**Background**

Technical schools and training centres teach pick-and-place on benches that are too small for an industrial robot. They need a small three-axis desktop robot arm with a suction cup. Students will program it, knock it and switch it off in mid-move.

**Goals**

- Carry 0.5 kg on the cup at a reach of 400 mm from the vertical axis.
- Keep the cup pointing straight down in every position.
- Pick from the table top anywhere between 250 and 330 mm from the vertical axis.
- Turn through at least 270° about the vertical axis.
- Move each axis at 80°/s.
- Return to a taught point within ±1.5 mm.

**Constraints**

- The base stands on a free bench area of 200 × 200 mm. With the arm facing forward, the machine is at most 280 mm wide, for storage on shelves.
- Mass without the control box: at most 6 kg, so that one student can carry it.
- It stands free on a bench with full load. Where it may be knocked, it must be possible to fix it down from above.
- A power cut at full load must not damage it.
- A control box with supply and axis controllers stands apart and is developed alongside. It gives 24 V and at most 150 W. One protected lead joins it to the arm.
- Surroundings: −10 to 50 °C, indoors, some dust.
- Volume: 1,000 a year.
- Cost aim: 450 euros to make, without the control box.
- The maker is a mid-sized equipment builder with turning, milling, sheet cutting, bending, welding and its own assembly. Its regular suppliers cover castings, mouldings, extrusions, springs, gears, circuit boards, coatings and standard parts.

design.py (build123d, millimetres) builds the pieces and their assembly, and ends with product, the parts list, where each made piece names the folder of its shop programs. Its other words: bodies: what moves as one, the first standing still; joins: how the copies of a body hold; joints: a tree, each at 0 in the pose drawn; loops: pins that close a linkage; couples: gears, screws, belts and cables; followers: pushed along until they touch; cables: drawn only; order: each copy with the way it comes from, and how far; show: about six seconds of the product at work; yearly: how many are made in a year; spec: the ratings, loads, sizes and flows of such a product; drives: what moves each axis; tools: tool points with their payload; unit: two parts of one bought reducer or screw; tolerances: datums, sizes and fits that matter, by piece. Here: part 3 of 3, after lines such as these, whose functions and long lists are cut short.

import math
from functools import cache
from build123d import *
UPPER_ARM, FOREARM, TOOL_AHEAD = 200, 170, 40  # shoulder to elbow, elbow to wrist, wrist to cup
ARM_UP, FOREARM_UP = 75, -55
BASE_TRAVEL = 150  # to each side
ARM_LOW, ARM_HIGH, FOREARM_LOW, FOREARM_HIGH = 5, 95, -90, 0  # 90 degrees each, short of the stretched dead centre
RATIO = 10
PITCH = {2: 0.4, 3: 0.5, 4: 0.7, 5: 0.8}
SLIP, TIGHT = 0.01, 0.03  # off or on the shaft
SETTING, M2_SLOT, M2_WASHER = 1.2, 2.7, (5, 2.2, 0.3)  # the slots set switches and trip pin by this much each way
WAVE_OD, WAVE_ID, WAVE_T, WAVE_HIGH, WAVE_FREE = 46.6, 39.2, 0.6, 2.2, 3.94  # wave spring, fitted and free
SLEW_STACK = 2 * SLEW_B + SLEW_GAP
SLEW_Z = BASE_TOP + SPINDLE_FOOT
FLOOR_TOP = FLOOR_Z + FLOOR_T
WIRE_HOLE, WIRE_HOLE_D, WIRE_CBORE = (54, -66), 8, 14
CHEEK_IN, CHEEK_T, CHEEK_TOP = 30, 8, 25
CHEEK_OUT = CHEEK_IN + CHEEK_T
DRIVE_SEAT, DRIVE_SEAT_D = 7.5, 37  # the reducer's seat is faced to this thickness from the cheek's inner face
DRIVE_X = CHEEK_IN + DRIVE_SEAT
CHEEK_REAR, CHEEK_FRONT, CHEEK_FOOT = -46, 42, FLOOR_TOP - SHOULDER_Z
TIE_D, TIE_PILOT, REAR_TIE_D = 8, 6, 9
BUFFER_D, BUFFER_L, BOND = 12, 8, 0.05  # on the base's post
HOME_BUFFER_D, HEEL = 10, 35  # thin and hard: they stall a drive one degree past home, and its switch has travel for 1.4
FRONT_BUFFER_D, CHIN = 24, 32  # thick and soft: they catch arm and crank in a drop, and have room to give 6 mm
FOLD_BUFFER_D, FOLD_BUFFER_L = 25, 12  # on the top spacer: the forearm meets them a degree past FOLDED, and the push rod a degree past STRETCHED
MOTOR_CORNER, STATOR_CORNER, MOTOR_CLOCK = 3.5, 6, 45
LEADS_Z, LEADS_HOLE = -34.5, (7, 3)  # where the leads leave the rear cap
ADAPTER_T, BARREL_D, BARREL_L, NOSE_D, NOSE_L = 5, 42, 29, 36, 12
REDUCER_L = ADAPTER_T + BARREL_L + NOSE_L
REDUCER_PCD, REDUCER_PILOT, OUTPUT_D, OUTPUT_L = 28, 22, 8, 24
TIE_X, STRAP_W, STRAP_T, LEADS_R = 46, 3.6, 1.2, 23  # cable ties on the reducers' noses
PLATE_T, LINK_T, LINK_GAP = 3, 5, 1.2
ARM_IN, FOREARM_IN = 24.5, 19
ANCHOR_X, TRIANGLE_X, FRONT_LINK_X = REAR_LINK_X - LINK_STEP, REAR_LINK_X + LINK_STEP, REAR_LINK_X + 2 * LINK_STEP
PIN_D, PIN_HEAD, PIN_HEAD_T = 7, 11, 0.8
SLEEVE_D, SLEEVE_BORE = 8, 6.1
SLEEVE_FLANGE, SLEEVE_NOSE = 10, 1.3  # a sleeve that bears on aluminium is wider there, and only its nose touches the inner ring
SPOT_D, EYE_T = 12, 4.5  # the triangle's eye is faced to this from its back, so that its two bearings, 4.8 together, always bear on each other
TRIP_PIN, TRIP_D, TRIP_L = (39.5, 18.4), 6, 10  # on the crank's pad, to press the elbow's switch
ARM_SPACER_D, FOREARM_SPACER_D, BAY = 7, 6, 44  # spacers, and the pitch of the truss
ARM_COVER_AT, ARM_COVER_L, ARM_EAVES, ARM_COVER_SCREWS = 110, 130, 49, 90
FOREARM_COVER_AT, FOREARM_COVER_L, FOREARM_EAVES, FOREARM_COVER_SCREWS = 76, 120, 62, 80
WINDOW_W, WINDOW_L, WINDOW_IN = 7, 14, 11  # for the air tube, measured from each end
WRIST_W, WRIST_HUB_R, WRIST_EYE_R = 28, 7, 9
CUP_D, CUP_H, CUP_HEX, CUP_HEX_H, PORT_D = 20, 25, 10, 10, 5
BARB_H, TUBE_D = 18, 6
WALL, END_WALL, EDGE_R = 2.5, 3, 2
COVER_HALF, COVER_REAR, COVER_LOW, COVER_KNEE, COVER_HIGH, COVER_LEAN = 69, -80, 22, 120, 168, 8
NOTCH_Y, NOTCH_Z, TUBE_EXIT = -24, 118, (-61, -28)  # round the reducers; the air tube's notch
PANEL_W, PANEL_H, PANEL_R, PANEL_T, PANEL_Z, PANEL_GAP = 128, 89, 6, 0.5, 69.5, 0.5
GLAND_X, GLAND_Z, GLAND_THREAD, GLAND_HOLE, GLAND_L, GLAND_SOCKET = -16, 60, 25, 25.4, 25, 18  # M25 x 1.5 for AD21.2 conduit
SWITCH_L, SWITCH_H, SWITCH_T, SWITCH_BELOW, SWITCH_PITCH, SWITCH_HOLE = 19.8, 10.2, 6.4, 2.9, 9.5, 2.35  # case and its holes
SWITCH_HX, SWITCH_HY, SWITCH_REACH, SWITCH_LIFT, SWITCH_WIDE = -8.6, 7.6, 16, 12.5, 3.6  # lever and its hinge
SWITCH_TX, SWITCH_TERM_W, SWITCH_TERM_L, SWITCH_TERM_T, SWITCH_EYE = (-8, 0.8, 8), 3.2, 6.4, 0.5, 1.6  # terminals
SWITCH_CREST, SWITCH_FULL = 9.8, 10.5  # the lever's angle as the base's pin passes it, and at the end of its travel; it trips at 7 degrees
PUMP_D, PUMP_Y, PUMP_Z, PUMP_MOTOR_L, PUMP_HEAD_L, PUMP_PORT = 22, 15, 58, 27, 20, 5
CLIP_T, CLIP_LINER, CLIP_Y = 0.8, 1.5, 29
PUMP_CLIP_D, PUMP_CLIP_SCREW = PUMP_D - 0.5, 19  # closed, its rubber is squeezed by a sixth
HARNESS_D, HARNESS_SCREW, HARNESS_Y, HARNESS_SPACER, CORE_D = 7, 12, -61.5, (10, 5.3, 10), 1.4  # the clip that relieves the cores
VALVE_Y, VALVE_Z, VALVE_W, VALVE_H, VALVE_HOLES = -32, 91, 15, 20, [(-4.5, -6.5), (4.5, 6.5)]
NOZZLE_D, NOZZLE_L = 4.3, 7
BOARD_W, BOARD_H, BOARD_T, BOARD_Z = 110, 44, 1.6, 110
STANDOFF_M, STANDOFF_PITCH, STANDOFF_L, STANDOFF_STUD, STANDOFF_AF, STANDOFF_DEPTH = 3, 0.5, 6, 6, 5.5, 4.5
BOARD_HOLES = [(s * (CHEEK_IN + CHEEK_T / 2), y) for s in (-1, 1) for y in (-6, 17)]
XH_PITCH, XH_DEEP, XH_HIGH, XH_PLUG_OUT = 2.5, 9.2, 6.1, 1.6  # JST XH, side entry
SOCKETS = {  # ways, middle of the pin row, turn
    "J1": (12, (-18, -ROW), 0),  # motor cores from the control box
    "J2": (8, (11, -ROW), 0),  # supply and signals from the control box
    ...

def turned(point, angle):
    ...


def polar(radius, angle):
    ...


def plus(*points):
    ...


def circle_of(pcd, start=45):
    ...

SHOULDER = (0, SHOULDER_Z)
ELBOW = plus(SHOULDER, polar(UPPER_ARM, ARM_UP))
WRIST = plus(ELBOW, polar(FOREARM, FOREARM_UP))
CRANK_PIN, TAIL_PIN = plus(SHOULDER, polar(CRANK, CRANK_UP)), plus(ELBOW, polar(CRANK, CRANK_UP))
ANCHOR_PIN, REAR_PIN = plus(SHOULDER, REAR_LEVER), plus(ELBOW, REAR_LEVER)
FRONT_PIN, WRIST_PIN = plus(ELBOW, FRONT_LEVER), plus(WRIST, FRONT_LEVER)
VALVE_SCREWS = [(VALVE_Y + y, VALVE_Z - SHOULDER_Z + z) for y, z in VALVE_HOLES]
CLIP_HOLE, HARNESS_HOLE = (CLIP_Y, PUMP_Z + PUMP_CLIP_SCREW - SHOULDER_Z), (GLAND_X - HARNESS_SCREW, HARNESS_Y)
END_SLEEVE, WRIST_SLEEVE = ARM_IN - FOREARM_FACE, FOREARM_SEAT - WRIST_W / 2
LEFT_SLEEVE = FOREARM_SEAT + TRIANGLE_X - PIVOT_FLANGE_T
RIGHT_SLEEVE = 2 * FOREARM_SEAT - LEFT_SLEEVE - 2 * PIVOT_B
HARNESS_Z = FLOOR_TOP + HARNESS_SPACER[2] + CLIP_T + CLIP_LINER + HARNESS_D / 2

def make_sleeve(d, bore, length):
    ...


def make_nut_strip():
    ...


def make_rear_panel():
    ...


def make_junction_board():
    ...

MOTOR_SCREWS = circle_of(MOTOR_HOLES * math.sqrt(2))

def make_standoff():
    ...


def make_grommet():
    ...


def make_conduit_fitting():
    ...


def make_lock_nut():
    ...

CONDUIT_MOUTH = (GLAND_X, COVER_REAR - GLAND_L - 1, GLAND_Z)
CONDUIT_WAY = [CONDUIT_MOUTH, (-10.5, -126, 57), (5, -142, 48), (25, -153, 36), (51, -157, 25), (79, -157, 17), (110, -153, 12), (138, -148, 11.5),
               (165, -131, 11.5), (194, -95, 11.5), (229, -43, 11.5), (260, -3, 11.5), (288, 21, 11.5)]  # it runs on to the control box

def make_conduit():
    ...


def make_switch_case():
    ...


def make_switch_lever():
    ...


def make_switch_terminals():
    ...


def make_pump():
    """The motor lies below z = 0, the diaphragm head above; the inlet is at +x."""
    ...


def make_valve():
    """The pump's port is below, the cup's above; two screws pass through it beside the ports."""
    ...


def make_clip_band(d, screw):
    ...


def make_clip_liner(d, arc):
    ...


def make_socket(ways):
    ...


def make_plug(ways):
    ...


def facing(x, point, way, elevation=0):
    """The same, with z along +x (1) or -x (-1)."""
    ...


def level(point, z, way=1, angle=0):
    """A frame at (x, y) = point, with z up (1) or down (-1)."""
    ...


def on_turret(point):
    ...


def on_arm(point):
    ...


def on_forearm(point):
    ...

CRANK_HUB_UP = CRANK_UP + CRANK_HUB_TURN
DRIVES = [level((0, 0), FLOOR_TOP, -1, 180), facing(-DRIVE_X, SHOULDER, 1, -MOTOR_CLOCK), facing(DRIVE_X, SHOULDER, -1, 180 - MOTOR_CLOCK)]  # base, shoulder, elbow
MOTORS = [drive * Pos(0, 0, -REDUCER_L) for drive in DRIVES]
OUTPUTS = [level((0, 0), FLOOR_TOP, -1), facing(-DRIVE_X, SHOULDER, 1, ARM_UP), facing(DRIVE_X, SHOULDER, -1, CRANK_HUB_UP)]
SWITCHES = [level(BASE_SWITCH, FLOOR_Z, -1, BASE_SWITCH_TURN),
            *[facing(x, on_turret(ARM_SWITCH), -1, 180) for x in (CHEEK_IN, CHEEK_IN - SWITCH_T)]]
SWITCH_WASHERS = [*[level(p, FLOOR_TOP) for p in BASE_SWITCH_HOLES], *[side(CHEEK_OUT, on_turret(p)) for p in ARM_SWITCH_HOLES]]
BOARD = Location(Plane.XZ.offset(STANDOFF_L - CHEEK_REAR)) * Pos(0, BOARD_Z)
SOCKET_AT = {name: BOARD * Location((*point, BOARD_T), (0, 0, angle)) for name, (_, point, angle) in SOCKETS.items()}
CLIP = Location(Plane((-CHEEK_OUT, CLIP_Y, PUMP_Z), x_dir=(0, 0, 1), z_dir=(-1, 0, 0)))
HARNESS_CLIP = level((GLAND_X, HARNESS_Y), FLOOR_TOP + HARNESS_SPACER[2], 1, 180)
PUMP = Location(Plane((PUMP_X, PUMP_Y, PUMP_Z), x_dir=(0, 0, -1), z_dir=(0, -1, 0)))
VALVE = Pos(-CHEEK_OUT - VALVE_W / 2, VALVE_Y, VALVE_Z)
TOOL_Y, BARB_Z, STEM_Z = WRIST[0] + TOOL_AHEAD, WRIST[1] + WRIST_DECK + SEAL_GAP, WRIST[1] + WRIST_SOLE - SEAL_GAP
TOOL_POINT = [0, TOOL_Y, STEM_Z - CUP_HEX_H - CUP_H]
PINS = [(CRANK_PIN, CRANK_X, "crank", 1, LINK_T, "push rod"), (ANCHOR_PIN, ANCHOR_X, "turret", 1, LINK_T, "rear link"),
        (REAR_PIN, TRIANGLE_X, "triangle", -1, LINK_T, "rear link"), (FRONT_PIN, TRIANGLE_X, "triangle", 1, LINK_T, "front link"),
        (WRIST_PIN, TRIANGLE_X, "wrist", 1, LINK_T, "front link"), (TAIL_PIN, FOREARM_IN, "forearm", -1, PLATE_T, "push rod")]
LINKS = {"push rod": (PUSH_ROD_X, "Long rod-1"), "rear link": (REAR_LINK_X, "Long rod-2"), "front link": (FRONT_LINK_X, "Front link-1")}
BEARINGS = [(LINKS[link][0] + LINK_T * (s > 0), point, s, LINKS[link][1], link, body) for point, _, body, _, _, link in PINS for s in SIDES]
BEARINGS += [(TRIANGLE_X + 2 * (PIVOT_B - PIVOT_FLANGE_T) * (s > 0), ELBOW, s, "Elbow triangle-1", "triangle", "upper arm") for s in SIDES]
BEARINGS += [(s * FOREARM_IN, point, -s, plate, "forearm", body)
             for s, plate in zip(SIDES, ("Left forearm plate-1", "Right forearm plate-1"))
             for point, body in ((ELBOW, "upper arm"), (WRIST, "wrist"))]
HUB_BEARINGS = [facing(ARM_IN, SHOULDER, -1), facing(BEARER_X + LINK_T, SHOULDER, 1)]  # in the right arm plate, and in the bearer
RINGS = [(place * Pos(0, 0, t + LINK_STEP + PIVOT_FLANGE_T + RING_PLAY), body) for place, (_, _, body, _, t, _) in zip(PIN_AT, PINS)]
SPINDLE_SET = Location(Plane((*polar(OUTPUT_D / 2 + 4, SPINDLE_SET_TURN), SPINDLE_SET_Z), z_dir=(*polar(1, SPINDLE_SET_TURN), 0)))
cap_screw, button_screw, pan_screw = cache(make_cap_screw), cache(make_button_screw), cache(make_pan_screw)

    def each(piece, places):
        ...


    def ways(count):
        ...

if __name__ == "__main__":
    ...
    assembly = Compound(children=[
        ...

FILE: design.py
        Plane.XZ.offset(-COVER_REAR - PANEL_T) * Pos(0, PANEL_Z) * make_rear_panel(),  # Rear panel-1
        Plane.XZ.offset(-COVER_REAR) * Location((GLAND_X, GLAND_Z, 0), (0, 0, 30)) * make_conduit_fitting(),  # Conduit fitting-1
        Plane.XZ.offset(-COVER_REAR - END_WALL) * Location((GLAND_X, GLAND_Z, 0), (180, 0, 0)) * make_lock_nut(),  # Lock nut-1
        Location() * make_conduit(),  # Conduit-1

        *each(make_switch_case(), SWITCHES),  # Home switch case
        *each(make_switch_terminals(), SWITCHES),  # Home switch terminals
        *each(make_switch_lever(), SWITCHES),  # Home switch lever
        *each(make_nut_strip(), [SWITCHES[n] * Pos(0, 0, SWITCH_T) for n in (0, 2)]),  # Nut strip
        *each(make_sleeve(*M2_WASHER), SWITCH_WASHERS),  # Switch washer
        *each(cap_screw(2, 18), [washer * Pos(0, 0, M2_WASHER[2]) for washer in SWITCH_WASHERS[:2]]),  # Switch screw
        *each(cap_screw(2, 25), [washer * Pos(0, 0, M2_WASHER[2]) for washer in SWITCH_WASHERS[2:]]),  # Long switch screw
        level(WIRE_HOLE, FLOOR_TOP) * make_grommet(),  # Grommet-1
        level(HARNESS_HOLE, FLOOR_TOP) * make_sleeve(*HARNESS_SPACER),  # Harness spacer-1
        HARNESS_CLIP * make_clip_band(HARNESS_D, HARNESS_SCREW),  # Harness clip band-1
        HARNESS_CLIP * make_clip_liner(HARNESS_D, 278),  # Harness clip liner-1
        HARNESS_CLIP * Pos(HARNESS_SCREW, 0, 2 * CLIP_T + 0.2) * button_screw(5, 18),  # Harness screw-1
        PUMP * make_pump(),  # Vacuum pump-1
        CLIP * make_clip_band(PUMP_CLIP_D, PUMP_CLIP_SCREW),  # Pump clip band-1
        CLIP * make_clip_liner(PUMP_CLIP_D, 300),  # Pump clip liner-1
        CLIP * Pos(PUMP_CLIP_SCREW, 0, 2 * CLIP_T + 0.2) * button_screw(5, 8),  # Clip screw-1
        VALVE * make_valve(),  # Release valve-1
        *each(cap_screw(3, 20), [facing(-CHEEK_OUT - VALVE_W, on_turret(p), -1) for p in VALVE_SCREWS]),  # Valve screw
        BOARD * make_junction_board(),  # Junction board-1
        *each(make_standoff(), [BOARD * Pos(*p, -STANDOFF_L) for p in BOARD_HOLES]),  # Standoff
        *each(pan_screw(3, 5), [BOARD * Pos(*p, BOARD_T) for p in BOARD_HOLES]),  # Board screw
        *each(make_socket(12), ways(12)),  # Socket 12-way
        *each(make_socket(8), ways(8)),  # Socket 8-way
        *each(make_socket(4), ways(4)),  # Socket 4-way
        *each(make_socket(2), ways(2)),  # Socket 2-way
        *each(make_plug(12), ways(12)),  # Plug 12-way
        *each(make_plug(8), ways(8)),  # Plug 8-way
        *each(make_plug(4), ways(4)),  # Plug 4-way
        *each(make_plug(2), ways(2)),  # Plug 2-way
    ])


def copies(piece, *numbers):
    return [f"{piece}-{n}" for n in numbers]


def first(piece, count):
    return copies(piece, *range(1, count + 1))


def spot(place, *point):
    return list((place * Pos(*point)).position)


def toward(place, *direction):
    return [round(v, 6) for v in (place * Pos(*direction)).position - place.position]


# ---- Cables
def bent(body, radius, *corners):
    """Points and directions along straight runs between the corners, joined by bends of that radius."""
    p = [Vector(*c) for c in corners]
    ways = [(b - a).normalized() for a, b in zip(p, p[1:])]
    points = [(p[0], ways[0])]
    for corner, a, b in zip(p[1:], ways, ways[1:]):
        back = radius * math.tan(math.radians(a.get_angle(b)) / 2)
        points += [(corner - a * back, a), (corner + b * back, b)]
    return [[body, list(point), list(way)] for point, way in [*points, (p[-1], ways[-1])]]


def pin_of(name, pin, out=0):
    """Where a core leaves its plug (pins count from 1), or a point so far in front of it."""
    return spot(SOCKET_AT[name], (pin - (SOCKETS[name][0] + 1) / 2) * XH_PITCH, -XH_DEEP - XH_PLUG_OUT - out, XH_HIGH / 2)


def wire(colour, *corners):
    return {"d": 1.2, "finish": f"{colour} plastic", "through": bent("turret", 4, *corners)}


def side_lead(s, k, name):
    """One of the four leads of a side motor; the right ones hang in a loop."""
    def by_motor(x, r, across):
        return (s * x, *on_turret(turned((r, across), 270 - MOTOR_CLOCK)))

    start, flat, r, across = DRIVE_X + REDUCER_L - LEADS_Z, 1.4 * (k - 1.5), LEADS_R + 0.7 * (-1) ** k, 0.7 * (-1) ** (k < 2)
    loop = [by_motor(start, 26 + k / 2, flat), by_motor(100 - 2 * k, 30 + 1.5 * k, 1 + 2 * k), by_motor(91 - k / 2, 23.2, 3 * k - 5),
            by_motor(76, 23.2, 2 * k - 3)]
    outside = loop if s > 0 else [by_motor(start, 25, flat), by_motor(76, 25.5, flat + 1)]
    x = TIE_X - 5.2 + r - LEADS_R
    return [by_motor(start, 20, flat), *outside, by_motor(56, r, across), by_motor(x, r, across), (s * x, CHEEK_REAR + 2, 141 - across),
            pin_of(name, k + 1, 8 - across), pin_of(name, k + 1)]


def base_lead(k):
    x, z, low = 1.4 * (k - 1.5), FLOOR_TOP + REDUCER_L - LEADS_Z, pin_of("J3", k + 1, 8 + k)
    return [(x, -20, z), (x, -25, z), (x, -25, low[2]), (x + 18, -49, low[2]), low, pin_of("J3", k + 1)]


def arm_switch_lead(n, k):
    pin = 2 * (2 - n) + k + 1
    tag, low = spot(SWITCHES[n], SWITCH_TX[k], -9, SWITCH_T / 2), pin_of("J6", pin, 7 + 1.5 * pin)
    return [tag, (*tag[:2], low[2]), (tag[0], -50, low[2]), low, pin_of("J6", pin)]


def base_switch_lead(k):
    tag, hole = [spot(SWITCHES[0], SWITCH_TX[k], y, SWITCH_T / 2) for y in (-9, -13)], plus(WIRE_HOLE, (1 - 2 * k, 0))
    return [*tag, (*hole, tag[0][2]), (*hole, 60), plus(pin_of("J7", k + 1, 5 + 1.5 * k), (0, 0, -20)), pin_of("J7", k + 1, 5 + 1.5 * k),
            pin_of("J7", k + 1)]


def pump_lead(k):
    tag, near = spot(PUMP, 0, 14 * k - 7, -PUMP_MOTOR_L - 3), pin_of("J8", k + 1, 7)
    return [tag, plus(tag, (0, 5, 0)), plus(tag, (0, 5, 22 + 2 * k)), (near[0], 20, 84 + 2 * k), plus(near, (0, 15, 0)), near, pin_of("J8", k + 1)]


def valve_lead(k):
    tag, near = spot(VALVE, -4, -VALVE_W / 2 - 3, 5 - 4 * k), pin_of("J9", k + 1, 5)
    return [tag, plus(tag, (0, -4.5, 0)), plus(near, (0, 9.5, 0)), near, pin_of("J9", k + 1)]


def core(colour, name, pin, across, up):
    """One core from the control box, at its place in the bundle: along the conduit, through the clip and up to its plug."""
    middle = [Vector(p) for p in (plus(CONDUIT_WAY[-1], (28, 18, 0)), *CONDUIT_WAY[:0:-1], CONDUIT_MOUTH, (GLAND_X, COVER_REAR, HARNESS_Z))]
    aims = [(b - a).normalized() for a, b in zip(middle, middle[2:])]
    way = [["turret", list(p + aim.cross(Vector(0, 0, 1)) * across + Vector(0, 0, up)), list(aim)] for p, aim in zip(middle[1:], aims)]
    x, z, rise = GLAND_X + across, HARNESS_Z + up, HARNESS_Y + 14 - up
    inside = bent("turret", 3 * CORE_D, (x, COVER_REAR, z), (x, rise, z), (x, rise, HARNESS_Z + 11), pin_of(name, pin, 7), pin_of(name, pin))
    return {"d": CORE_D, "finish": f"{colour} plastic", "through": way + inside}


def under_ridge(body, on, middle, length, eaves):
    """The air tube's way in at one window of an arm cover and out at the other."""
    window = length / 2 - WINDOW_IN
    return bent(body, 30, *[(0, *on((middle + s * x, eaves + z)))
                            for s, x, z in ((-1, window + 5, 5), (-1, window - 16, -1.5), (1, window - 16, -1.5), (1, window + 5, 5))])


LEAD_COLOURS, PAIR_COLOURS = ("red", "blue", "green", "black"), ("red", "black")  # red and blue are one winding, green and black the other
CORES = [*[(colour, "J1", pin) for pin, colour in enumerate(3 * LEAD_COLOURS[::-1], 1)],
         *[(colour, "J2", pin) for pin, colour in enumerate(("yellow", "orange", "red", "black", "black", "white", "grey", "brown"), 1)]]
BUNDLE = sorted([(0, 0), *[polar(CORE_D, 60 * k) for k in range(6)], *[polar(2 * CORE_D, 360 * k / 13) for k in range(13)]])
VALVE_IN, VALVE_OUT = spot(VALVE, 0, 0, -VALVE_H / 2 - NOZZLE_L), spot(VALVE, 0, 0, VALVE_H / 2 + 5 + NOZZLE_L)
PUMP_IN, BARB_TIP = spot(PUMP, PUMP_PORT, 0, PUMP_HEAD_L + NOZZLE_L), (0, TOOL_Y, BARB_Z + BARB_H)

AIR_TUBE = [  # it bows out at shoulder, elbow and wrist, and slides freely through both covers
    ["turret", VALVE_OUT, [0, 0, 1]], ["turret", [*TUBE_EXIT, COVER_HIGH - 2], [0, 0, 1]], ["turret", [-53, -44, 187], [0.55, -0.7, 0.45]],
    ["upper arm", [-28, -67, 196], [0.95, -0.2, 0.25]], ["upper arm", [-8, -60, 203], [0.6, 0.75, 0.25]],
    *under_ridge("upper arm", on_arm, ARM_COVER_AT, ARM_COVER_L, ARM_EAVES),
    ["upper arm", [0, *on_arm((UPPER_ARM + 20, 56))], [0, 0.42, 0.9]], ["triangle", [0, ELBOW[0] + 8, ELBOW[1] + 82], [0, 1, 0]],
    ["forearm", [0, *on_forearm((-8, 72))], [0, 0.42, -0.9]], *under_ridge("forearm", on_forearm, FOREARM_COVER_AT, FOREARM_COVER_L, FOREARM_EAVES),
    ["wrist", [0, TOOL_Y + 24, BARB_TIP[2] + 35], [0, 0, -1]], ["wrist", list(BARB_TIP), [0, 0, -1]]]


# ---- Order of assembly. Screws that join metal to metal get medium thread lock; those through covers and switches go in dry.
# Screws into spacers, ties and shafts are tightened to 0.8 N m (M3, 1.3 kN) and 1.8 N m (M4, 2.2 kN).
# The harness comes crimped and tested: its two flat plugs pass end-on through fitting, cover and nut. The steps move solid pieces only
RIGHT, LEFT, ABOVE, BELOW, FRONT, REAR = [1, 0, 0], [-1, 0, 0], [0, 0, 1], [0, 0, -1], [0, 1, 0], [0, -1, 0]


def put(what, way=None, travel=30):
    return {"put": [what] if isinstance(what, str) else what, **({"from": way, "travel": travel} if way else {})}


def group(name, way, travel, *steps):
    return [{"group": name, "steps": list(steps)}, put("@" + name, way, travel)]


def bearing_steps(plate):
    return [put([f"Pivot bearing outer ring-{n}", f"Pivot bearing inner ring-{n}"], [b[2], 0, 0], 8)
            for n, b in enumerate(BEARINGS, 1) if b[3] == plate]


def hub_bearing_step(n):
    return put([f"Hub bearing outer ring-{n}", f"Hub bearing inner ring-{n}"], toward(HUB_BEARINGS[n - 1], 0, 0, 1), 10)


def ring_step(n):
    return put(f"Retaining ring-{n}", toward(RINGS[n - 1][0], -1, 0, 0), 12)


def switch_parts(n):
    return [f"Home switch {part}-{n}" for part in ("case", "terminals", "lever")]


def drive_steps(n):
    """Builds a drive, puts it on its plate and screws it from the far side."""
    shaft, four = toward(DRIVES[n - 1], 0, 0, 1), range(4 * n - 3, 4 * n + 1)
    return [*group(f"drive {n}", [-v for v in shaft], 40,
                   put([f"Motor {part}-{n}" for part in ("caps", "bush", "stator", "coils", "bearings", "rotor")]),
                   put([f"Reducer {part}-{n}" for part in ("housing", "bearings", "sun", "output")], shaft, 40),
                   put(copies("Thread-locked motor screw", *four), shaft, 60), put(f"Key-{n}", toward(OUTPUTS[n - 1], 1, 0, 0), 10)),
            put(copies("Reducer screw", *[k - 4 for k in four]) if n > 1 else first("Base reducer screw", 4), shaft, 40)]


def link_steps(link):
    return [put(LINKS[link][1]), *bearing_steps(LINKS[link][1])]


# The shoulder is stacked on the left cheek, one rigid link at a time, and each round piece stands in its seat before the next comes.
# Each hub is pushed home on its shaft's shoulder before its set screw is tightened; the triangle's right bearing is pressed onto its left one.
SHOULDER_STACK = [
    put("Left cheek-1"), *drive_steps(2), put("Release valve-1", LEFT), put(first("Valve screw", 2), LEFT),
    *group("left arm plate", RIGHT, 40, put("Left arm plate-1"), put("Shoulder hub-1", RIGHT), put(first("Hub screw", 4), LEFT),
           put(first("Arm spacer", 3), RIGHT), put(first("Spacer screw", 3), LEFT), put("Fold buffer-1", RIGHT, 60), put("Fold buffer-2", RIGHT),
           put("Elbow shaft-1", RIGHT), put("Elbow washer-1", LEFT), put("Shaft screw-1", LEFT)),
    put("Set screw-1", [0, *polar(1, ARM_UP - 90)]),
    *group("anchor sleeve", RIGHT, 20, put("Anchor sleeve-1"), put("Home buffer-1", LEFT, 12)),
    *group("anchor", RIGHT, 70, put("Level anchor-1"), put("Pivot pin-2", LEFT)), put("Rear tie-1", RIGHT), put("Tie screw-1", LEFT),
    *group("front tie", RIGHT, 70, put("Front tie-1"), put("Front buffer-1", LEFT)), put("Tie screw-2", LEFT), put("Anchor sleeve-2", RIGHT),
    *group("bearer", RIGHT, 50, put("Crank bearer-1"), hub_bearing_step(2)),
    *group("crank stop", RIGHT, 50, put("Crank stop-1"), put("Home buffer-2", RIGHT, 12)), put("Anchor screw-1", LEFT, 50),
    put("Front buffer-2", RIGHT, 40), put("Front buffer-3", RIGHT), put("End sleeve-1", RIGHT, 60),
    *group("left forearm", RIGHT, 70, put("Left forearm plate-1"), *bearing_steps("Left forearm plate-1"),
           put(first("Forearm spacer", 3), RIGHT), put(copies("Spacer screw", 7, 8, 9), LEFT),
           put("Wrist shaft-1", RIGHT), put("Shaft screw-3", LEFT), put("Wrist sleeve-1", RIGHT, 50)),
    put("Left sleeve-1", RIGHT, 60), *group("rear link", RIGHT, 60, *link_steps("rear link")), ring_step(2),
    *group("triangle", RIGHT, 60, put("Elbow triangle-1"), *bearing_steps("Elbow triangle-1"), put("Pivot pin-3", RIGHT), put("Pivot pin-4", LEFT)),
    ring_step(3), *group("wrist", RIGHT, 60, put("Wrist block-1"), put("Pivot pin-5", LEFT)), put("Wrist sleeve-2", RIGHT),
    *group("front link", RIGHT, 40, *link_steps("front link")), ring_step(4), ring_step(5), put("Right sleeve-1", RIGHT, 40),
    *group("crank", RIGHT, 50, put("Crank-1"), put("Crank hub-1", LEFT, 40), put(copies("Hub screw", 5, 6, 7, 8), LEFT),
           put("Pivot pin-1", LEFT), put("Trip pin-1", RIGHT), put("Trip screw-1", LEFT)),
    *group("push rod", RIGHT, 40, *link_steps("push rod")), ring_step(1),
    *group("right forearm", RIGHT, 40, put("Right forearm plate-1"), *bearing_steps("Right forearm plate-1"), put("Tail pin-1", RIGHT)),
    put(copies("Spacer screw", 10, 11, 12), RIGHT), put("Shaft screw-4", RIGHT), ring_step(6), put("End sleeve-2", RIGHT),
    *group("right arm plate", RIGHT, 20, put("Right arm plate-1"), hub_bearing_step(1)),
    put(copies("Spacer screw", 4, 5, 6), RIGHT), put("Elbow washer-2", RIGHT), put("Shaft screw-2", RIGHT),
    *group("right cheek", RIGHT, 40, put("Right cheek-1"), *drive_steps(3), put(switch_parts(2), LEFT),
           put(switch_parts(3), LEFT), put("Nut strip-2", LEFT), put(copies("Switch washer", 3, 4), RIGHT),
           put(first("Long switch screw", 2), RIGHT, 40)),
    put(copies("Tie screw", 3, 4), RIGHT), put("Set screw-2", [0, *polar(1, CRANK_HUB_UP - 90)])]
BASE_BEARING = [  # a pin through the housing's side hole keeps the spacer's hole in line until the housing is screwed on
    put("Bearing housing-1"), put(["Base bearing outer ring-1", "Base bearing inner ring-1"], ABOVE), put("Outer spacer-1", ABOVE),
    put(["Base bearing outer ring-2", "Base bearing inner ring-2"], ABOVE), put("Spindle-1", BELOW), put("Wave spring-1", ABOVE),
    put("Spindle cap-1", ABOVE), put(first("Cap screw", 4), ABOVE)]
SOCKET_WAYS = [ways for ways, _, _ in SOCKETS.values()]
SOCKET_COPIES = {name: f"{ways}-way-{SOCKET_WAYS[:k + 1].count(ways)}" for k, (name, ways) in enumerate(zip(SOCKETS, SOCKET_WAYS))}
PLUGS = [put(f"Plug {copy}", toward(SOCKET_AT[name], 0, -1, 0), 10) for name, copy in SOCKET_COPIES.items()]
HARNESS = [  # the rear cover hangs on the cores meanwhile, and then slides up them into its place
    put("Harness spacer-1", REAR), put(["Harness clip band-1", "Harness clip liner-1"], REAR), put("Harness screw-1", ABOVE, 20), *PLUGS[:2]]
TURRET = [
    put("Turret floor-1"), *drive_steps(1), put(copies("Stop post", 2, 3), BELOW), put(first("Post screw", 2), ABOVE),
    put(switch_parts(1), BELOW), put("Nut strip-1", BELOW), put(first("Switch washer", 2), ABOVE), put(first("Switch screw", 2), ABOVE),
    put("Grommet-1", ABOVE), put(first("Dowel", 2), ABOVE),
    *group("shoulder", ABOVE, 100, *SHOULDER_STACK), put(first("Cheek screw", 4), BELOW),
    *group("base bearing", BELOW, 30, *BASE_BEARING), put(first("Housing screw", 4), BELOW), put("Set screw-3", toward(SPINDLE_SET, 0, 0, 1), 40),
    *group("pump", LEFT, 30, put(["Pump clip band-1", "Pump clip liner-1"]), put("Vacuum pump-1", REAR, 40)), put("Clip screw-1", LEFT),
    put(first("Standoff", 4), REAR),
    *group("board", REAR, 30, put("Junction board-1"), put([f"Socket {copy}" for copy in SOCKET_COPIES.values()], REAR)),
    put(first("Board screw", 4), REAR),
    *PLUGS[2:],
    {"put": first("Cable tie", 2), "in_place": "tied"}, put("Lead clip-1", [0, *polar(1, 270 - MOTOR_CLOCK)])]


# ---- Pieces
def made(name, material, finish):
    return {name: {"folder": name.lower().replace(" ", "_"), "material": material, "finish": finish}}


def bought(name, what, material=None, finish=None, grams=None, **more):
    return {name: {"bought": what, **{key: value for key, value in (("material", material), ("finish", finish), ("grams", grams)) if value}, **more}}


def thread(d, start, end, male=False, pitch=None):
    return {"male": male, "d": d, "pitch": pitch or PITCH[d], "from": list(start), "to": list(end)}


ALUMINIUM, STAINLESS, STEEL = "aluminium 6061-T6", "stainless steel 303", "free-cutting steel 11SMnPb30"
HOLLOW_BAR = "structural steel S355"
MOTOR = "NEMA 17 stepper motor 42 x 40, 1.8 deg, 1.7 A, 0.4 N m"
REDUCER = "planetary reducer 10:1 for NEMA 17, 5 N m, keyed shaft 8"
SLEW = "thin section ball bearing 6808ZZ, 40 x 52 x 7"
PIVOT = "flanged ball bearing MF106ZZ, 6 x 10 x 3"
JOURNAL = "flanged ball bearing F6702ZZ, 15 x 21 x 4"
SWITCH = "subminiature microswitch with lever, roller, 20 x 10, 5 A, solder"
LOOP_CLAMP = "cushioned loop clamp for 22 mm, long tab, steel, M5"
P_CLIP = "P-clip 7 mm, band 12 wide, rubber-lined steel, M5"
CUP = "bellows suction cup 20 mm, 2.5 folds, silicone, M5 male, 11 N"
PIECES = [
    *[made(name, ALUMINIUM, "black anodised") for name in (
        "Base plate", "Turret floor", "Left cheek", "Right cheek", "Level anchor", "Crank bearer", "Crank", "Left arm plate", "Right arm plate",
        "Left forearm plate", "Right forearm plate", "Long rod", "Front link", "Elbow triangle", "Wrist block")],
    *[made(name, ALUMINIUM, "aluminium") for name in ("Outer spacer", "Forearm spacer")],
    *[made(name, STEEL, "blackened steel") for name in (
        "Spindle", "Spindle cap", "Shoulder hub", "Crank hub", "Pivot pin", "Tail pin", "Crank stop", "Stop post", "Anchor sleeve", "Nut strip",
        "Ballast bar")],
    made("Bearing housing", HOLLOW_BAR, "blackened steel"),
    *[made(name, STAINLESS, "stainless steel") for name in (
        "Front tie", "Rear tie", "Arm spacer", "Elbow shaft", "Wrist shaft", "End sleeve", "Left sleeve", "Right sleeve", "Wrist sleeve")],
    *[made(name, "ABS", "white plastic") for name in ("Rear cover", "Front cover", "Rear panel", "Arm cover", "Forearm cover")],
    made("Junction board", "FR4", "green plastic"),
    bought("Motor caps", MOTOR, "die-cast aluminium", "black paint", 45, threads=[thread(3, (*p, 0), (*p, -4.5)) for p in MOTOR_SCREWS]),
    bought("Motor bush", MOTOR, "PA66", "light grey plastic", 0.05),
    bought("Motor stator", MOTOR, "laminated steel", "black paint", 115), bought("Motor coils", MOTOR, "copper", "copper", 40),
    bought("Motor bearings", MOTOR, "bearing steel", "ground steel", 10), bought("Motor rotor", MOTOR, "steel", "ground steel", 70),
    bought("Reducer housing", REDUCER, "steel", "blackened steel", 222, threads=[thread(3, (*p, 0), (*p, -9)) for p in circle_of(REDUCER_PCD, 0)]),
    bought("Reducer bearings", REDUCER, "bearing steel", "ground steel", 8),
    bought("Reducer sun", REDUCER, "steel", "steel", 8), bought("Reducer output", REDUCER, "steel", "ground steel", 70),
    bought("Key", "parallel key DIN6885 A 3 x 3 x 16, steel C45", "steel C45", "bright steel", 1.1),
    *[bought(f"{name} {ring} ring", what, "bearing steel", finish, grams) for name, what, finish, masses in (
        ("Base bearing", SLEW, "ground steel", (16, 16)), ("Pivot bearing", PIVOT, "blackened steel", (0.45, 0.35)),
        ("Hub bearing", JOURNAL, "ground steel", (2.2, 1.6)))
      for ring, grams in zip(("outer", "inner"), masses)],
    bought("Wave spring", f"wave spring washer for bearing 6204, {WAVE_OD} x {WAVE_ID} x {WAVE_T}, free height {WAVE_FREE}, 90 N", "spring steel", "bright steel", 2.35, flexible=True),
    *[bought(name, f"polyurethane buffer sleeve {d} x {bore} x {length}, {shore} Shore A", "TPU", "black rubber", grams)
      for name, d, bore, length, shore, grams in (
        ("Buffer", BUFFER_D, TIE_D, BUFFER_L, 90, 0.6), ("Home buffer", HOME_BUFFER_D, TIE_D, BUFFER_L, 95, 0.3),
        ("Front buffer", FRONT_BUFFER_D, TIE_D, BUFFER_L, 60, 3.9), ("Fold buffer", FOLD_BUFFER_D, ARM_SPACER_D, FOLD_BUFFER_L, 80, 6.5))],
    bought("Foot", "rubber foot 15 x 8, screw hole M3, 5 kg", "rubber", "black rubber", 1.6),
    bought("Home switch case", SWITCH, "pbt", "black plastic", 1.3), bought("Home switch terminals", SWITCH, "brass", "silver-plated", 0.28),
    bought("Home switch lever", SWITCH, "stainless steel 301", "stainless steel", 0.25),
    bought("Trip pin", "aluminium round spacer M3 x 10, threaded, outside 6", "aluminium", "plain aluminium", 0.61,
           threads=[thread(3, (0, 0, 0), (0, 0, TRIP_L))]),
    bought("Grommet", "rubber grommet for an 8 mm hole, 8 x 5, 1.5 mm panel", "rubber", "black rubber", 0.5, flexible=True),
    bought("Harness spacer", "aluminium round spacer M5 x 10, plain, outside 10", "aluminium", "plain aluminium", 1.52),
    bought("Harness clip band", P_CLIP, "zinc steel", "zinc steel", 4.7),
    bought("Harness clip liner", P_CLIP, "rubber", "black rubber", 0.8, flexible=True),
    bought("Vacuum pump", "micro diaphragm vacuum pump 24 V 3 W, -60 kPa, suppressed motor", "steel", "zinc steel", 65),
    bought("Pump clip band", LOOP_CLAMP, "zinc steel", "zinc steel", 8),
    bought("Pump clip liner", LOOP_CLAMP, "rubber", "black rubber", 2.2, flexible=True),
    bought("Release valve", "three-way solenoid air valve 24 V 1.5 W", "steel", "zinc steel", 20),
    bought("Port seal", "flat seal for M5, 5 x 8 x 0.5, nitrile", "rubber NBR", "black rubber", 0.02),
    bought("Hose barb", "hose barb fitting M5, hose 4 mm, straight, brass", "brass", "brass", 3.4,
           threads=[thread(PORT_D, (0, 0, 0), (0, 0, -4.5), True)]),
    bought("Suction cup stem", CUP, "brass", "nickel", 9, threads=[thread(PORT_D, (0, 0, 0), (0, 0, 4.5), True)]),
    bought("Suction cup", CUP, "silicone rubber", "white plastic", 2.2, flexible=True),
    bought("Conduit", "corrugated conduit AD21.2, black polyamide", "PA6", "black plastic", 30, flexible=True),
    bought("Conduit fitting", "push-in conduit gland AD21.2, M25 x 1.5, nylon", "PA6", "black plastic", 12,
           threads=[thread(GLAND_THREAD, (0, 0, 0), (0, 0, -10), True, 1.5)]),
    bought("Lock nut", "hex lock nut M25x1.5, 30 across flats, 3.5 high", "brass", "nickel", 9.5,
           threads=[thread(GLAND_THREAD, (0, 0, 0), (0, 0, 3.5), pitch=1.5)]),
    bought("Cable tie", "cable tie 3.6 x 200, nylon", "pa66", "natural white nylon", 0.8, flexible=True),
    bought("Lead clip", "self-adhesive flat cable clip 22 x 10, nylon", "PA6", "black plastic", 0.7),
    bought("Standoff", "male-female hexagon standoff M3 x 6 + 6, 5.5 across flats, brass", "brass", "brass", 1.4,
           threads=[thread(3, (0, 0, -0.75), (0, 0, -STANDOFF_STUD), True), thread(3, (0, 0, STANDOFF_L), (0, 0, STANDOFF_L - STANDOFF_DEPTH))]),
    *[bought(f"Socket {n}-way", f"JST XH board connector S{n}B-XH-A, 3 A", "PA66", "white plastic", 0.15 * n) for n in sorted(set(SOCKET_WAYS))],
    *[bought(f"Plug {n}-way", f"JST XH keyed plug XHP-{n} with crimp contacts, 3 A", "PA66", "natural white nylon", 0.1 * n)
      for n in sorted(set(SOCKET_WAYS))],
    bought("Dowel", "ISO2338 4x12"), bought("Home pin", "ISO2338 3x26"),
    bought("Switch washer", "ISO7089 M2"), bought("Elbow washer", "ISO7089 M4", finish="blackened steel"),
    bought("Retaining ring", "DIN6799 4", finish="blackened steel"),
    *[bought(name, what) for what, names in {
        "ISO4762 M3x6": ["Thread-locked motor screw"], "ISO4762 M4x12": ["Cheek screw"],
        "ISO7380 M4x8": ["Shaft screw", "Ballast screw"], "ISO7380 M4x10": ["Base screw"], "ISO10642 M3x8": ["Base reducer screw"],
        "ISO4762 M4x16": ["Post screw", "Tie screw"], "ISO4762 M4x20": ["Housing screw"],
        "ISO4762 M4x40": ["Anchor screw"], "ISO10642 M3x12": ["Cap screw", "Reducer screw"], "ISO4762 M3x20": ["Valve screw"],
        "ISO7380 M3x8": ["Hub screw", "Spacer screw"], "ISO7380 M3x10": ["Trip screw"],
        "ISO7380 M5x8": ["Clip screw"], "ISO7380 M5x18": ["Harness screw"], "ISO7045 M3x5": ["Board screw", "Arm cover screw"],
        "ISO7045 M3x8": ["Foot screw", "Turret cover screw"],
        "ISO4762 M2x18": ["Switch screw"], "ISO4762 M2x25": ["Long switch screw"], "ISO4026 M4x4": ["Set screw"]}.items() for name in names]]


def small_parts(body):
    """The bearing rings, pins and retaining rings that move with a body."""
    pins = [*first("Pivot pin", 5), "Tail pin-1"]
    return [*[f"Pivot bearing {ring} ring-{n}" for n, b in enumerate(BEARINGS, 1) for ring, on in (("outer", b[4]), ("inner", b[5])) if on == body],
            *[pin for pin, p in zip(pins, PINS) if p[2] == body], *[f"Retaining ring-{n}" for n, (_, on) in enumerate(RINGS, 1) if on == body]]


AXES = ("base", "shoulder", "elbow")
BODIES = {
    "base": ["Base plate-1", *first("Foot", 4), *first("Foot screw", 4), "Spindle-1", *first("Base screw", 5),
             *first("Base bearing inner ring", 2), "Wave spring-1", "Set screw-3", "Home pin-1",
             "Spindle cap-1", *first("Cap screw", 4), "Stop post-1", "Buffer-1", "Reducer output-1", "Key-1",
             *first("Ballast bar", 2), *first("Ballast screw", 4)],
    "turret": [*[f"{name}-1" for name in ("Turret floor", "Bearing housing", "Outer spacer", "Left cheek", "Right cheek", "Level anchor",
                                          "Crank bearer", "Anchor screw", "Crank stop", "Rear tie", "Front tie",
                                          "Rear cover", "Front cover", "Rear panel", "Conduit fitting", "Lock nut", "Conduit",
                                          "Vacuum pump", "Pump clip band", "Pump clip liner",
                                          "Clip screw", "Release valve", "Junction board", "Lead clip", "Grommet", "Harness spacer",
                                          "Harness clip band", "Harness clip liner", "Harness screw")],
               *[copy for name, count in {"Base bearing outer ring": 2, "Housing screw": 4, "Post screw": 2, "Dowel": 2, "Cheek screw": 4,
                                          "Anchor sleeve": 2, "Home buffer": 2, "Front buffer": 3, "Base reducer screw": 4,
                                          "Tie screw": 4, "Motor caps": 3, "Motor bush": 3, "Motor stator": 3, "Motor coils": 3, "Motor bearings": 3,
                                          "Reducer housing": 3,
                                          "Reducer bearings": 3, "Thread-locked motor screw": 12, "Reducer screw": 8, "Cable tie": 2,
                                          "Turret cover screw": 8, "Home switch case": 3, "Home switch terminals": 3, "Nut strip": 2,
                                          "Switch washer": 4, "Switch screw": 2, "Long switch screw": 2,
                                          "Valve screw": 2, "Standoff": 4, "Board screw": 4}.items() for copy in first(name, count)],
               *copies("Stop post", 2, 3), "Hub bearing outer ring-2",
               *[f"{part} {copy}" for copy in SOCKET_COPIES.values() for part in ("Socket", "Plug")]],
    "upper arm": ["Left arm plate-1", "Right arm plate-1", "Shoulder hub-1", *first("Hub screw", 4), "Set screw-1", "Reducer output-2",
                  "Key-2", "Hub bearing outer ring-1", *first("Fold buffer", 2), *first("Elbow washer", 2), *first("Shaft screw", 2),
                  *first("Arm spacer", 3), *first("Spacer screw", 6), "Elbow shaft-1", *first("End sleeve", 2), "Left sleeve-1",
                  "Right sleeve-1", "Arm cover-1", *first("Arm cover screw", 4)],
    "crank": ["Crank-1", "Trip pin-1", "Trip screw-1", "Crank hub-1", *copies("Hub screw", 5, 6, 7, 8), "Set screw-2", "Reducer output-3", "Key-3",
              *first("Hub bearing inner ring", 2)],
    "forearm": ["Left forearm plate-1", "Right forearm plate-1", *first("Forearm spacer", 3), *copies("Spacer screw", *range(7, 13)),
                "Forearm cover-1", *copies("Arm cover screw", 5, 6, 7, 8)],
    "triangle": ["Elbow triangle-1"],
    "wrist": ["Wrist block-1", "Wrist shaft-1", *copies("Shaft screw", 3, 4), *first("Wrist sleeve", 2), *first("Port seal", 2),
              "Hose barb-1", "Suction cup stem-1", "Suction cup-1"],
    **{link: [copy] for link, (_, copy) in LINKS.items()},
    **{f"{axis} rotor": [f"Motor rotor-{n}", f"Reducer sun-{n}"] for n, axis in enumerate(AXES, 1)},
    **{f"{axis} switch lever": [f"Home switch lever-{n}"] for n, axis in enumerate(AXES, 1)}}


def hinge(name, on, moves, point, x=0, **more):
    return {"name": name, "type": "hinge", "on": on, "moves": moves, "at": [x, *point], "axis": RIGHT, **more}


def held(radius, *levels):
    """Shoulders whose place sets a clamped stack."""
    return {"features": [{"at": [radius, 0, z], "place": 0.02} for z in levels]}


def faced(radius, back, level):
    """A face that is cut to a thickness from the piece's back, its datum."""
    return {"datums": [[radius, 0, back]], "features": [{"at": [radius, 0, level], "place": 0.05}]}


TOLERANCES = {
    **{pin: {"features": [{"at": [(PIN_D + TIGHT) / 2, 0, PLATE_T / 2], "size": "js6"}]} for pin in ("Pivot pin", "Tail pin")},
    **{tie: held(TIE_D / 2 - 0.5, 0, 2 * CHEEK_IN) for tie in ("Front tie", "Rear tie")},
    **{name: held(SLEEVE_D / 2 - 0.5, 0, length) for name, length in (
        ("End sleeve", END_SLEEVE), ("Left sleeve", LEFT_SLEEVE), ("Right sleeve", RIGHT_SLEEVE), ("Wrist sleeve", WRIST_SLEEVE))},
    **{name: held(d / 2 - 0.5, 0, 2 * half) for name, d, half in (("Arm spacer", ARM_SPACER_D, ARM_IN), ("Forearm spacer", FOREARM_SPACER_D, FOREARM_IN))},
    "Wrist block": faced(SLEEVE_FLANGE / 2 - 0.5, -WRIST_W / 2, WRIST_W / 2), "Elbow triangle": faced(SPOT_D / 2 - 0.3, 0, EYE_T),
    "Left cheek": faced(NOSE_D / 2 - 1, CHEEK_T, CHEEK_T - DRIVE_SEAT), "Right cheek": faced(NOSE_D / 2 - 1, 0, DRIVE_SEAT)}

product = {
    "name": "Three-axis desktop robot arm",
    "yearly": 1000,
    "pieces": {name: entry for piece in PIECES for name, entry in piece.items()},
    # Conduit and cores turn with the turret only at the fitting; the rest lies on the table in a free loop
    "bodies": {body: members + small_parts(body) for body, members in BODIES.items()},
    "joins": [  # pressed bearings and pins are also shut in by their flanges and heads, and by shoulders, sleeves and retaining rings
        *[[f"Pivot bearing outer ring-{n}", b[3], "press"] for n, b in enumerate(BEARINGS, 1)],
        ["Hub bearing outer ring-1", "Right arm plate-1", "press"], ["Hub bearing outer ring-2", "Crank bearer-1", "press"],
        *[[f"Pivot pin-{n}", plate, "press"] for n, plate in enumerate(("Crank-1", "Level anchor-1", "Elbow triangle-1", "Elbow triangle-1", "Wrist block-1"), 1)],
        ["Tail pin-1", "Right forearm plate-1", "press"],
        *[[dowel, "Turret floor-1", "press"] for dowel in first("Dowel", 2)], ["Home pin-1", "Base plate-1", "press"],
        *[[buffer, bar, "glue"] for bar, buffers in {
            "Stop post-1": ["Buffer-1"], "Anchor sleeve-1": ["Home buffer-1"], "Crank stop-1": ["Home buffer-2"],
            "Front tie-1": first("Front buffer", 3), "Arm spacer-3": first("Fold buffer", 2)}.items() for buffer in buffers],
        ["Rear panel-1", "Rear cover-1", "glue"],
        ["Conduit-1", "Conduit fitting-1", "press"],  # the fitting's claws catch in a groove of the conduit
        ["Vacuum pump-1", "Pump clip liner-1", "clamp"], ["Lead clip-1", "Motor caps-3", "glue"],
        ["Cable tie-1", "Reducer housing-2", "tie"], ["Cable tie-2", "Reducer housing-3", "tie"],
        *[join for copy in SOCKET_COPIES.values() for join in ([f"Socket {copy}", "Junction board-1", "solder"],
                                                               [f"Plug {copy}", f"Socket {copy}", "press"])]],  # a friction lock
    # Shoulder and elbow limit each other: the controller keeps the angle between the arms from FOLDED to STRETCHED, and the buffers on the
    # top spacer stop it a degree further, short of both dead centres. The elbow has its whole range with the upper arm at 25 to 65 degrees.
    "joints": [
        {"name": "base", "type": "hinge", "on": "base", "moves": "turret", "at": [0, 0, SLEW_Z + SLEW_STACK / 2], "axis": ABOVE,
         "range": [-BASE_TRAVEL, BASE_TRAVEL]},
        hinge("shoulder", "turret", "upper arm", SHOULDER, range=[ARM_LOW - ARM_UP, ARM_HIGH - ARM_UP]),
        # the elbow's drive turns the crank on the shoulder axis, and so sets the forearm's angle to the table
        hinge("elbow", "turret", "crank", SHOULDER, CHEEK_IN, range=[FOREARM_LOW - FOREARM_UP, FOREARM_HIGH - FOREARM_UP], after={"shoulder": -25}),
        hinge("forearm pivot", "upper arm", "forearm", ELBOW),
        hinge("triangle pivot", "upper arm", "triangle", ELBOW, TRIANGLE_X + LINK_T / 2), hinge("wrist pivot", "forearm", "wrist", WRIST),
        *[hinge(f"{link} pivot", on, link, point, LINKS[link][0] + LINK_T / 2)
          for link, on, point in (("push rod", "crank", CRANK_PIN), ("rear link", "turret", ANCHOR_PIN), ("front link", "triangle", FRONT_PIN))],
        *[{"name": f"{axis} rotor", "type": "hinge", "on": "turret", "moves": f"{axis} rotor", "at": spot(motor, 0, 0, 0), "axis": way}
          for axis, motor, way in zip(AXES, MOTORS, (BELOW, RIGHT, RIGHT))],
        *[{"name": f"{axis} switch", "type": "hinge", "on": "turret", "moves": f"{axis} switch lever",
           "at": spot(switch, SWITCH_HX, SWITCH_HY, SWITCH_T / 2), "axis": toward(switch, 0, 0, -1), "range": [0, SWITCH_FULL]}
          for axis, switch in zip(AXES, SWITCHES)]],
    "loops": [{"between": [link, to], "at": [LINKS[link][0] + LINK_T / 2, *point], "axis": RIGHT}
              for link, to, point in (("push rod", "forearm", TAIL_PIN), ("rear link", "triangle", REAR_PIN), ("front link", "wrist", WRIST_PIN))],
    "couples": [{"follows": f"{axis} rotor", "drive": axis, "ratio": RATIO, "between": [f"Reducer sun-{n}", f"Reducer output-{n}"],
                 "unit": True} for n, axis in enumerate(AXES, 1)],
    "followers": [{"joint": f"{axis} switch", "between": [f"Home switch lever-{n}", cam], "toward": -1}
                  for n, (axis, cam) in enumerate(zip(AXES, ("Home pin-1", "Right arm plate-1", "Trip pin-1")), 1)],
    # Peak: 0.4 N m holding x 10 x 0.9. At 133 rpm the joint pulls out at 3.15 N m; with no feedback it is rated at two thirds of that.
    # With a load the controller takes 0.5 s or more to reach or leave full speed. With 0.5 kg at 400 mm the shoulder then needs 2.2 N m,
    # and 3.5 N m tip the robot against the 5.3 N m that keep it on its feet; where it may be knocked or snag, it is bolted down.
    "drives": [{"joint": axis, "by": [f"Motor stator-{n}", f"Motor rotor-{n}"], "rated": 2.1, "peak": 3.6, "speed": 80, "brake": False}
               for n, axis in enumerate(AXES, 1)],
    "tools": [{"on": "Suction cup-1", "at": TOOL_POINT, "payload_kg": 0.5}],
    # To home, shoulder and elbow rise together at one speed until each trips its switch, so that the linkage never nears a dead centre.
    # The control box (24 V 150 W supply, three 3 A microstep drivers, and the switch that cuts them) stands apart and is left out.
    # Motor rails, 24 V chopped at 1.7 A rms a phase (2.4 A crest, not reduced at rest), which gives the full holding torque at every microstep:
    # twelve 24 AWG cores to J1, then J3 base motor, J4 shoulder motor, J5 elbow motor. No brakes, no encoders.
    # Auxiliary rail, 24 V 0.3 A, fused on the board: eight cores to J2. Q1 switches the pump (J8, 0.13 A) and Q2 the release valve (J9, 0.06 A).
    # Home inputs, 24 V through 10 k: base switch at J7, shoulder and elbow switches at J6, back to the control box by J2.
    "cables": [
        *[core(*ends, *place) for ends, place in zip(CORES, BUNDLE)],
        *[wire(colour, *corners) for k, colour in enumerate(LEAD_COLOURS)
          for corners in (base_lead(k), side_lead(-1, k, "J4"), side_lead(1, k, "J5"))],
        *[wire(colour, *corners) for k, colour in enumerate(PAIR_COLOURS)
          for corners in (base_switch_lead(k), arm_switch_lead(1, k), arm_switch_lead(2, k), pump_lead(k), valve_lead(k))],
        {"d": TUBE_D, "finish": "clear", "through": bent("turret", 3 * TUBE_D, PUMP_IN, (*VALVE_IN[:2], PUMP_IN[2]), VALVE_IN)},
        {"d": TUBE_D, "finish": "clear", "through": AIR_TUBE}],
    "order": [
        put("Base plate-1"), put(first("Foot", 4), BELOW), put(first("Foot screw", 4), BELOW), put("Stop post-1", ABOVE),
        put("Base screw-5", BELOW), put("Buffer-1", ABOVE), put("Home pin-1", ABOVE),
        put(first("Ballast bar", 2), ABOVE), put(first("Ballast screw", 4), BELOW),
        *group("turret", ABOVE, 40, *TURRET), put(first("Base screw", 4), BELOW), *HARNESS,
        *group("rear cover", REAR, 90, put("Rear cover-1"), put("Rear panel-1", REAR), put("Conduit fitting-1", REAR),
               put("Lock nut-1", FRONT, 90), put("Conduit-1", REAR)), put("Front cover-1", FRONT, 70),
        put(first("Turret cover screw", 4), LEFT), put(copies("Turret cover screw", 5, 6, 7, 8), RIGHT),
        put("Arm cover-1", [0, *polar(1, ARM_UP + 90)]), put("Forearm cover-1", [0, *polar(1, FOREARM_UP + 90)]),
        put(copies("Arm cover screw", 1, 2, 5, 6), LEFT), put(copies("Arm cover screw", 3, 4, 7, 8), RIGHT),
        put("Port seal-1", ABOVE, 10), put("Hose barb-1", ABOVE, 10), put("Port seal-2", BELOW), put(["Suction cup stem-1", "Suction cup-1"], BELOW)],
    "show": [
        {"move": {"base": 40, "shoulder": -20, "elbow": 10}, "seconds": 1},
        {"move": {"shoulder": -50, "elbow": -18}, "seconds": 0.8},
        {"move": {"shoulder": -5, "elbow": 50}, "seconds": 1.4},
        {"move": {"base": -55}, "seconds": 1.7},
        {"move": {"shoulder": -66, "elbow": 16}, "seconds": 1.3},
        {"move": {"base": 0, "shoulder": 0, "elbow": 0}, "seconds": 1.2}],
    "tolerances": TOLERANCES,
    # The watts are the most that the control box takes. The flow is the stretch through the wrist, and its 0.6 bar are a vacuum
    "spec": {"grams": 5500, "volts": 24, "watts": 150, "celsius": [-10, 50],
             "flows": [{"of": "air", "bar": 0.6, "in": list(plus(TOOL_POINT, (0, 0, 1))), "out": list(plus(BARB_TIP, (0, 0, -1))), "bore": 2.4}]},
}
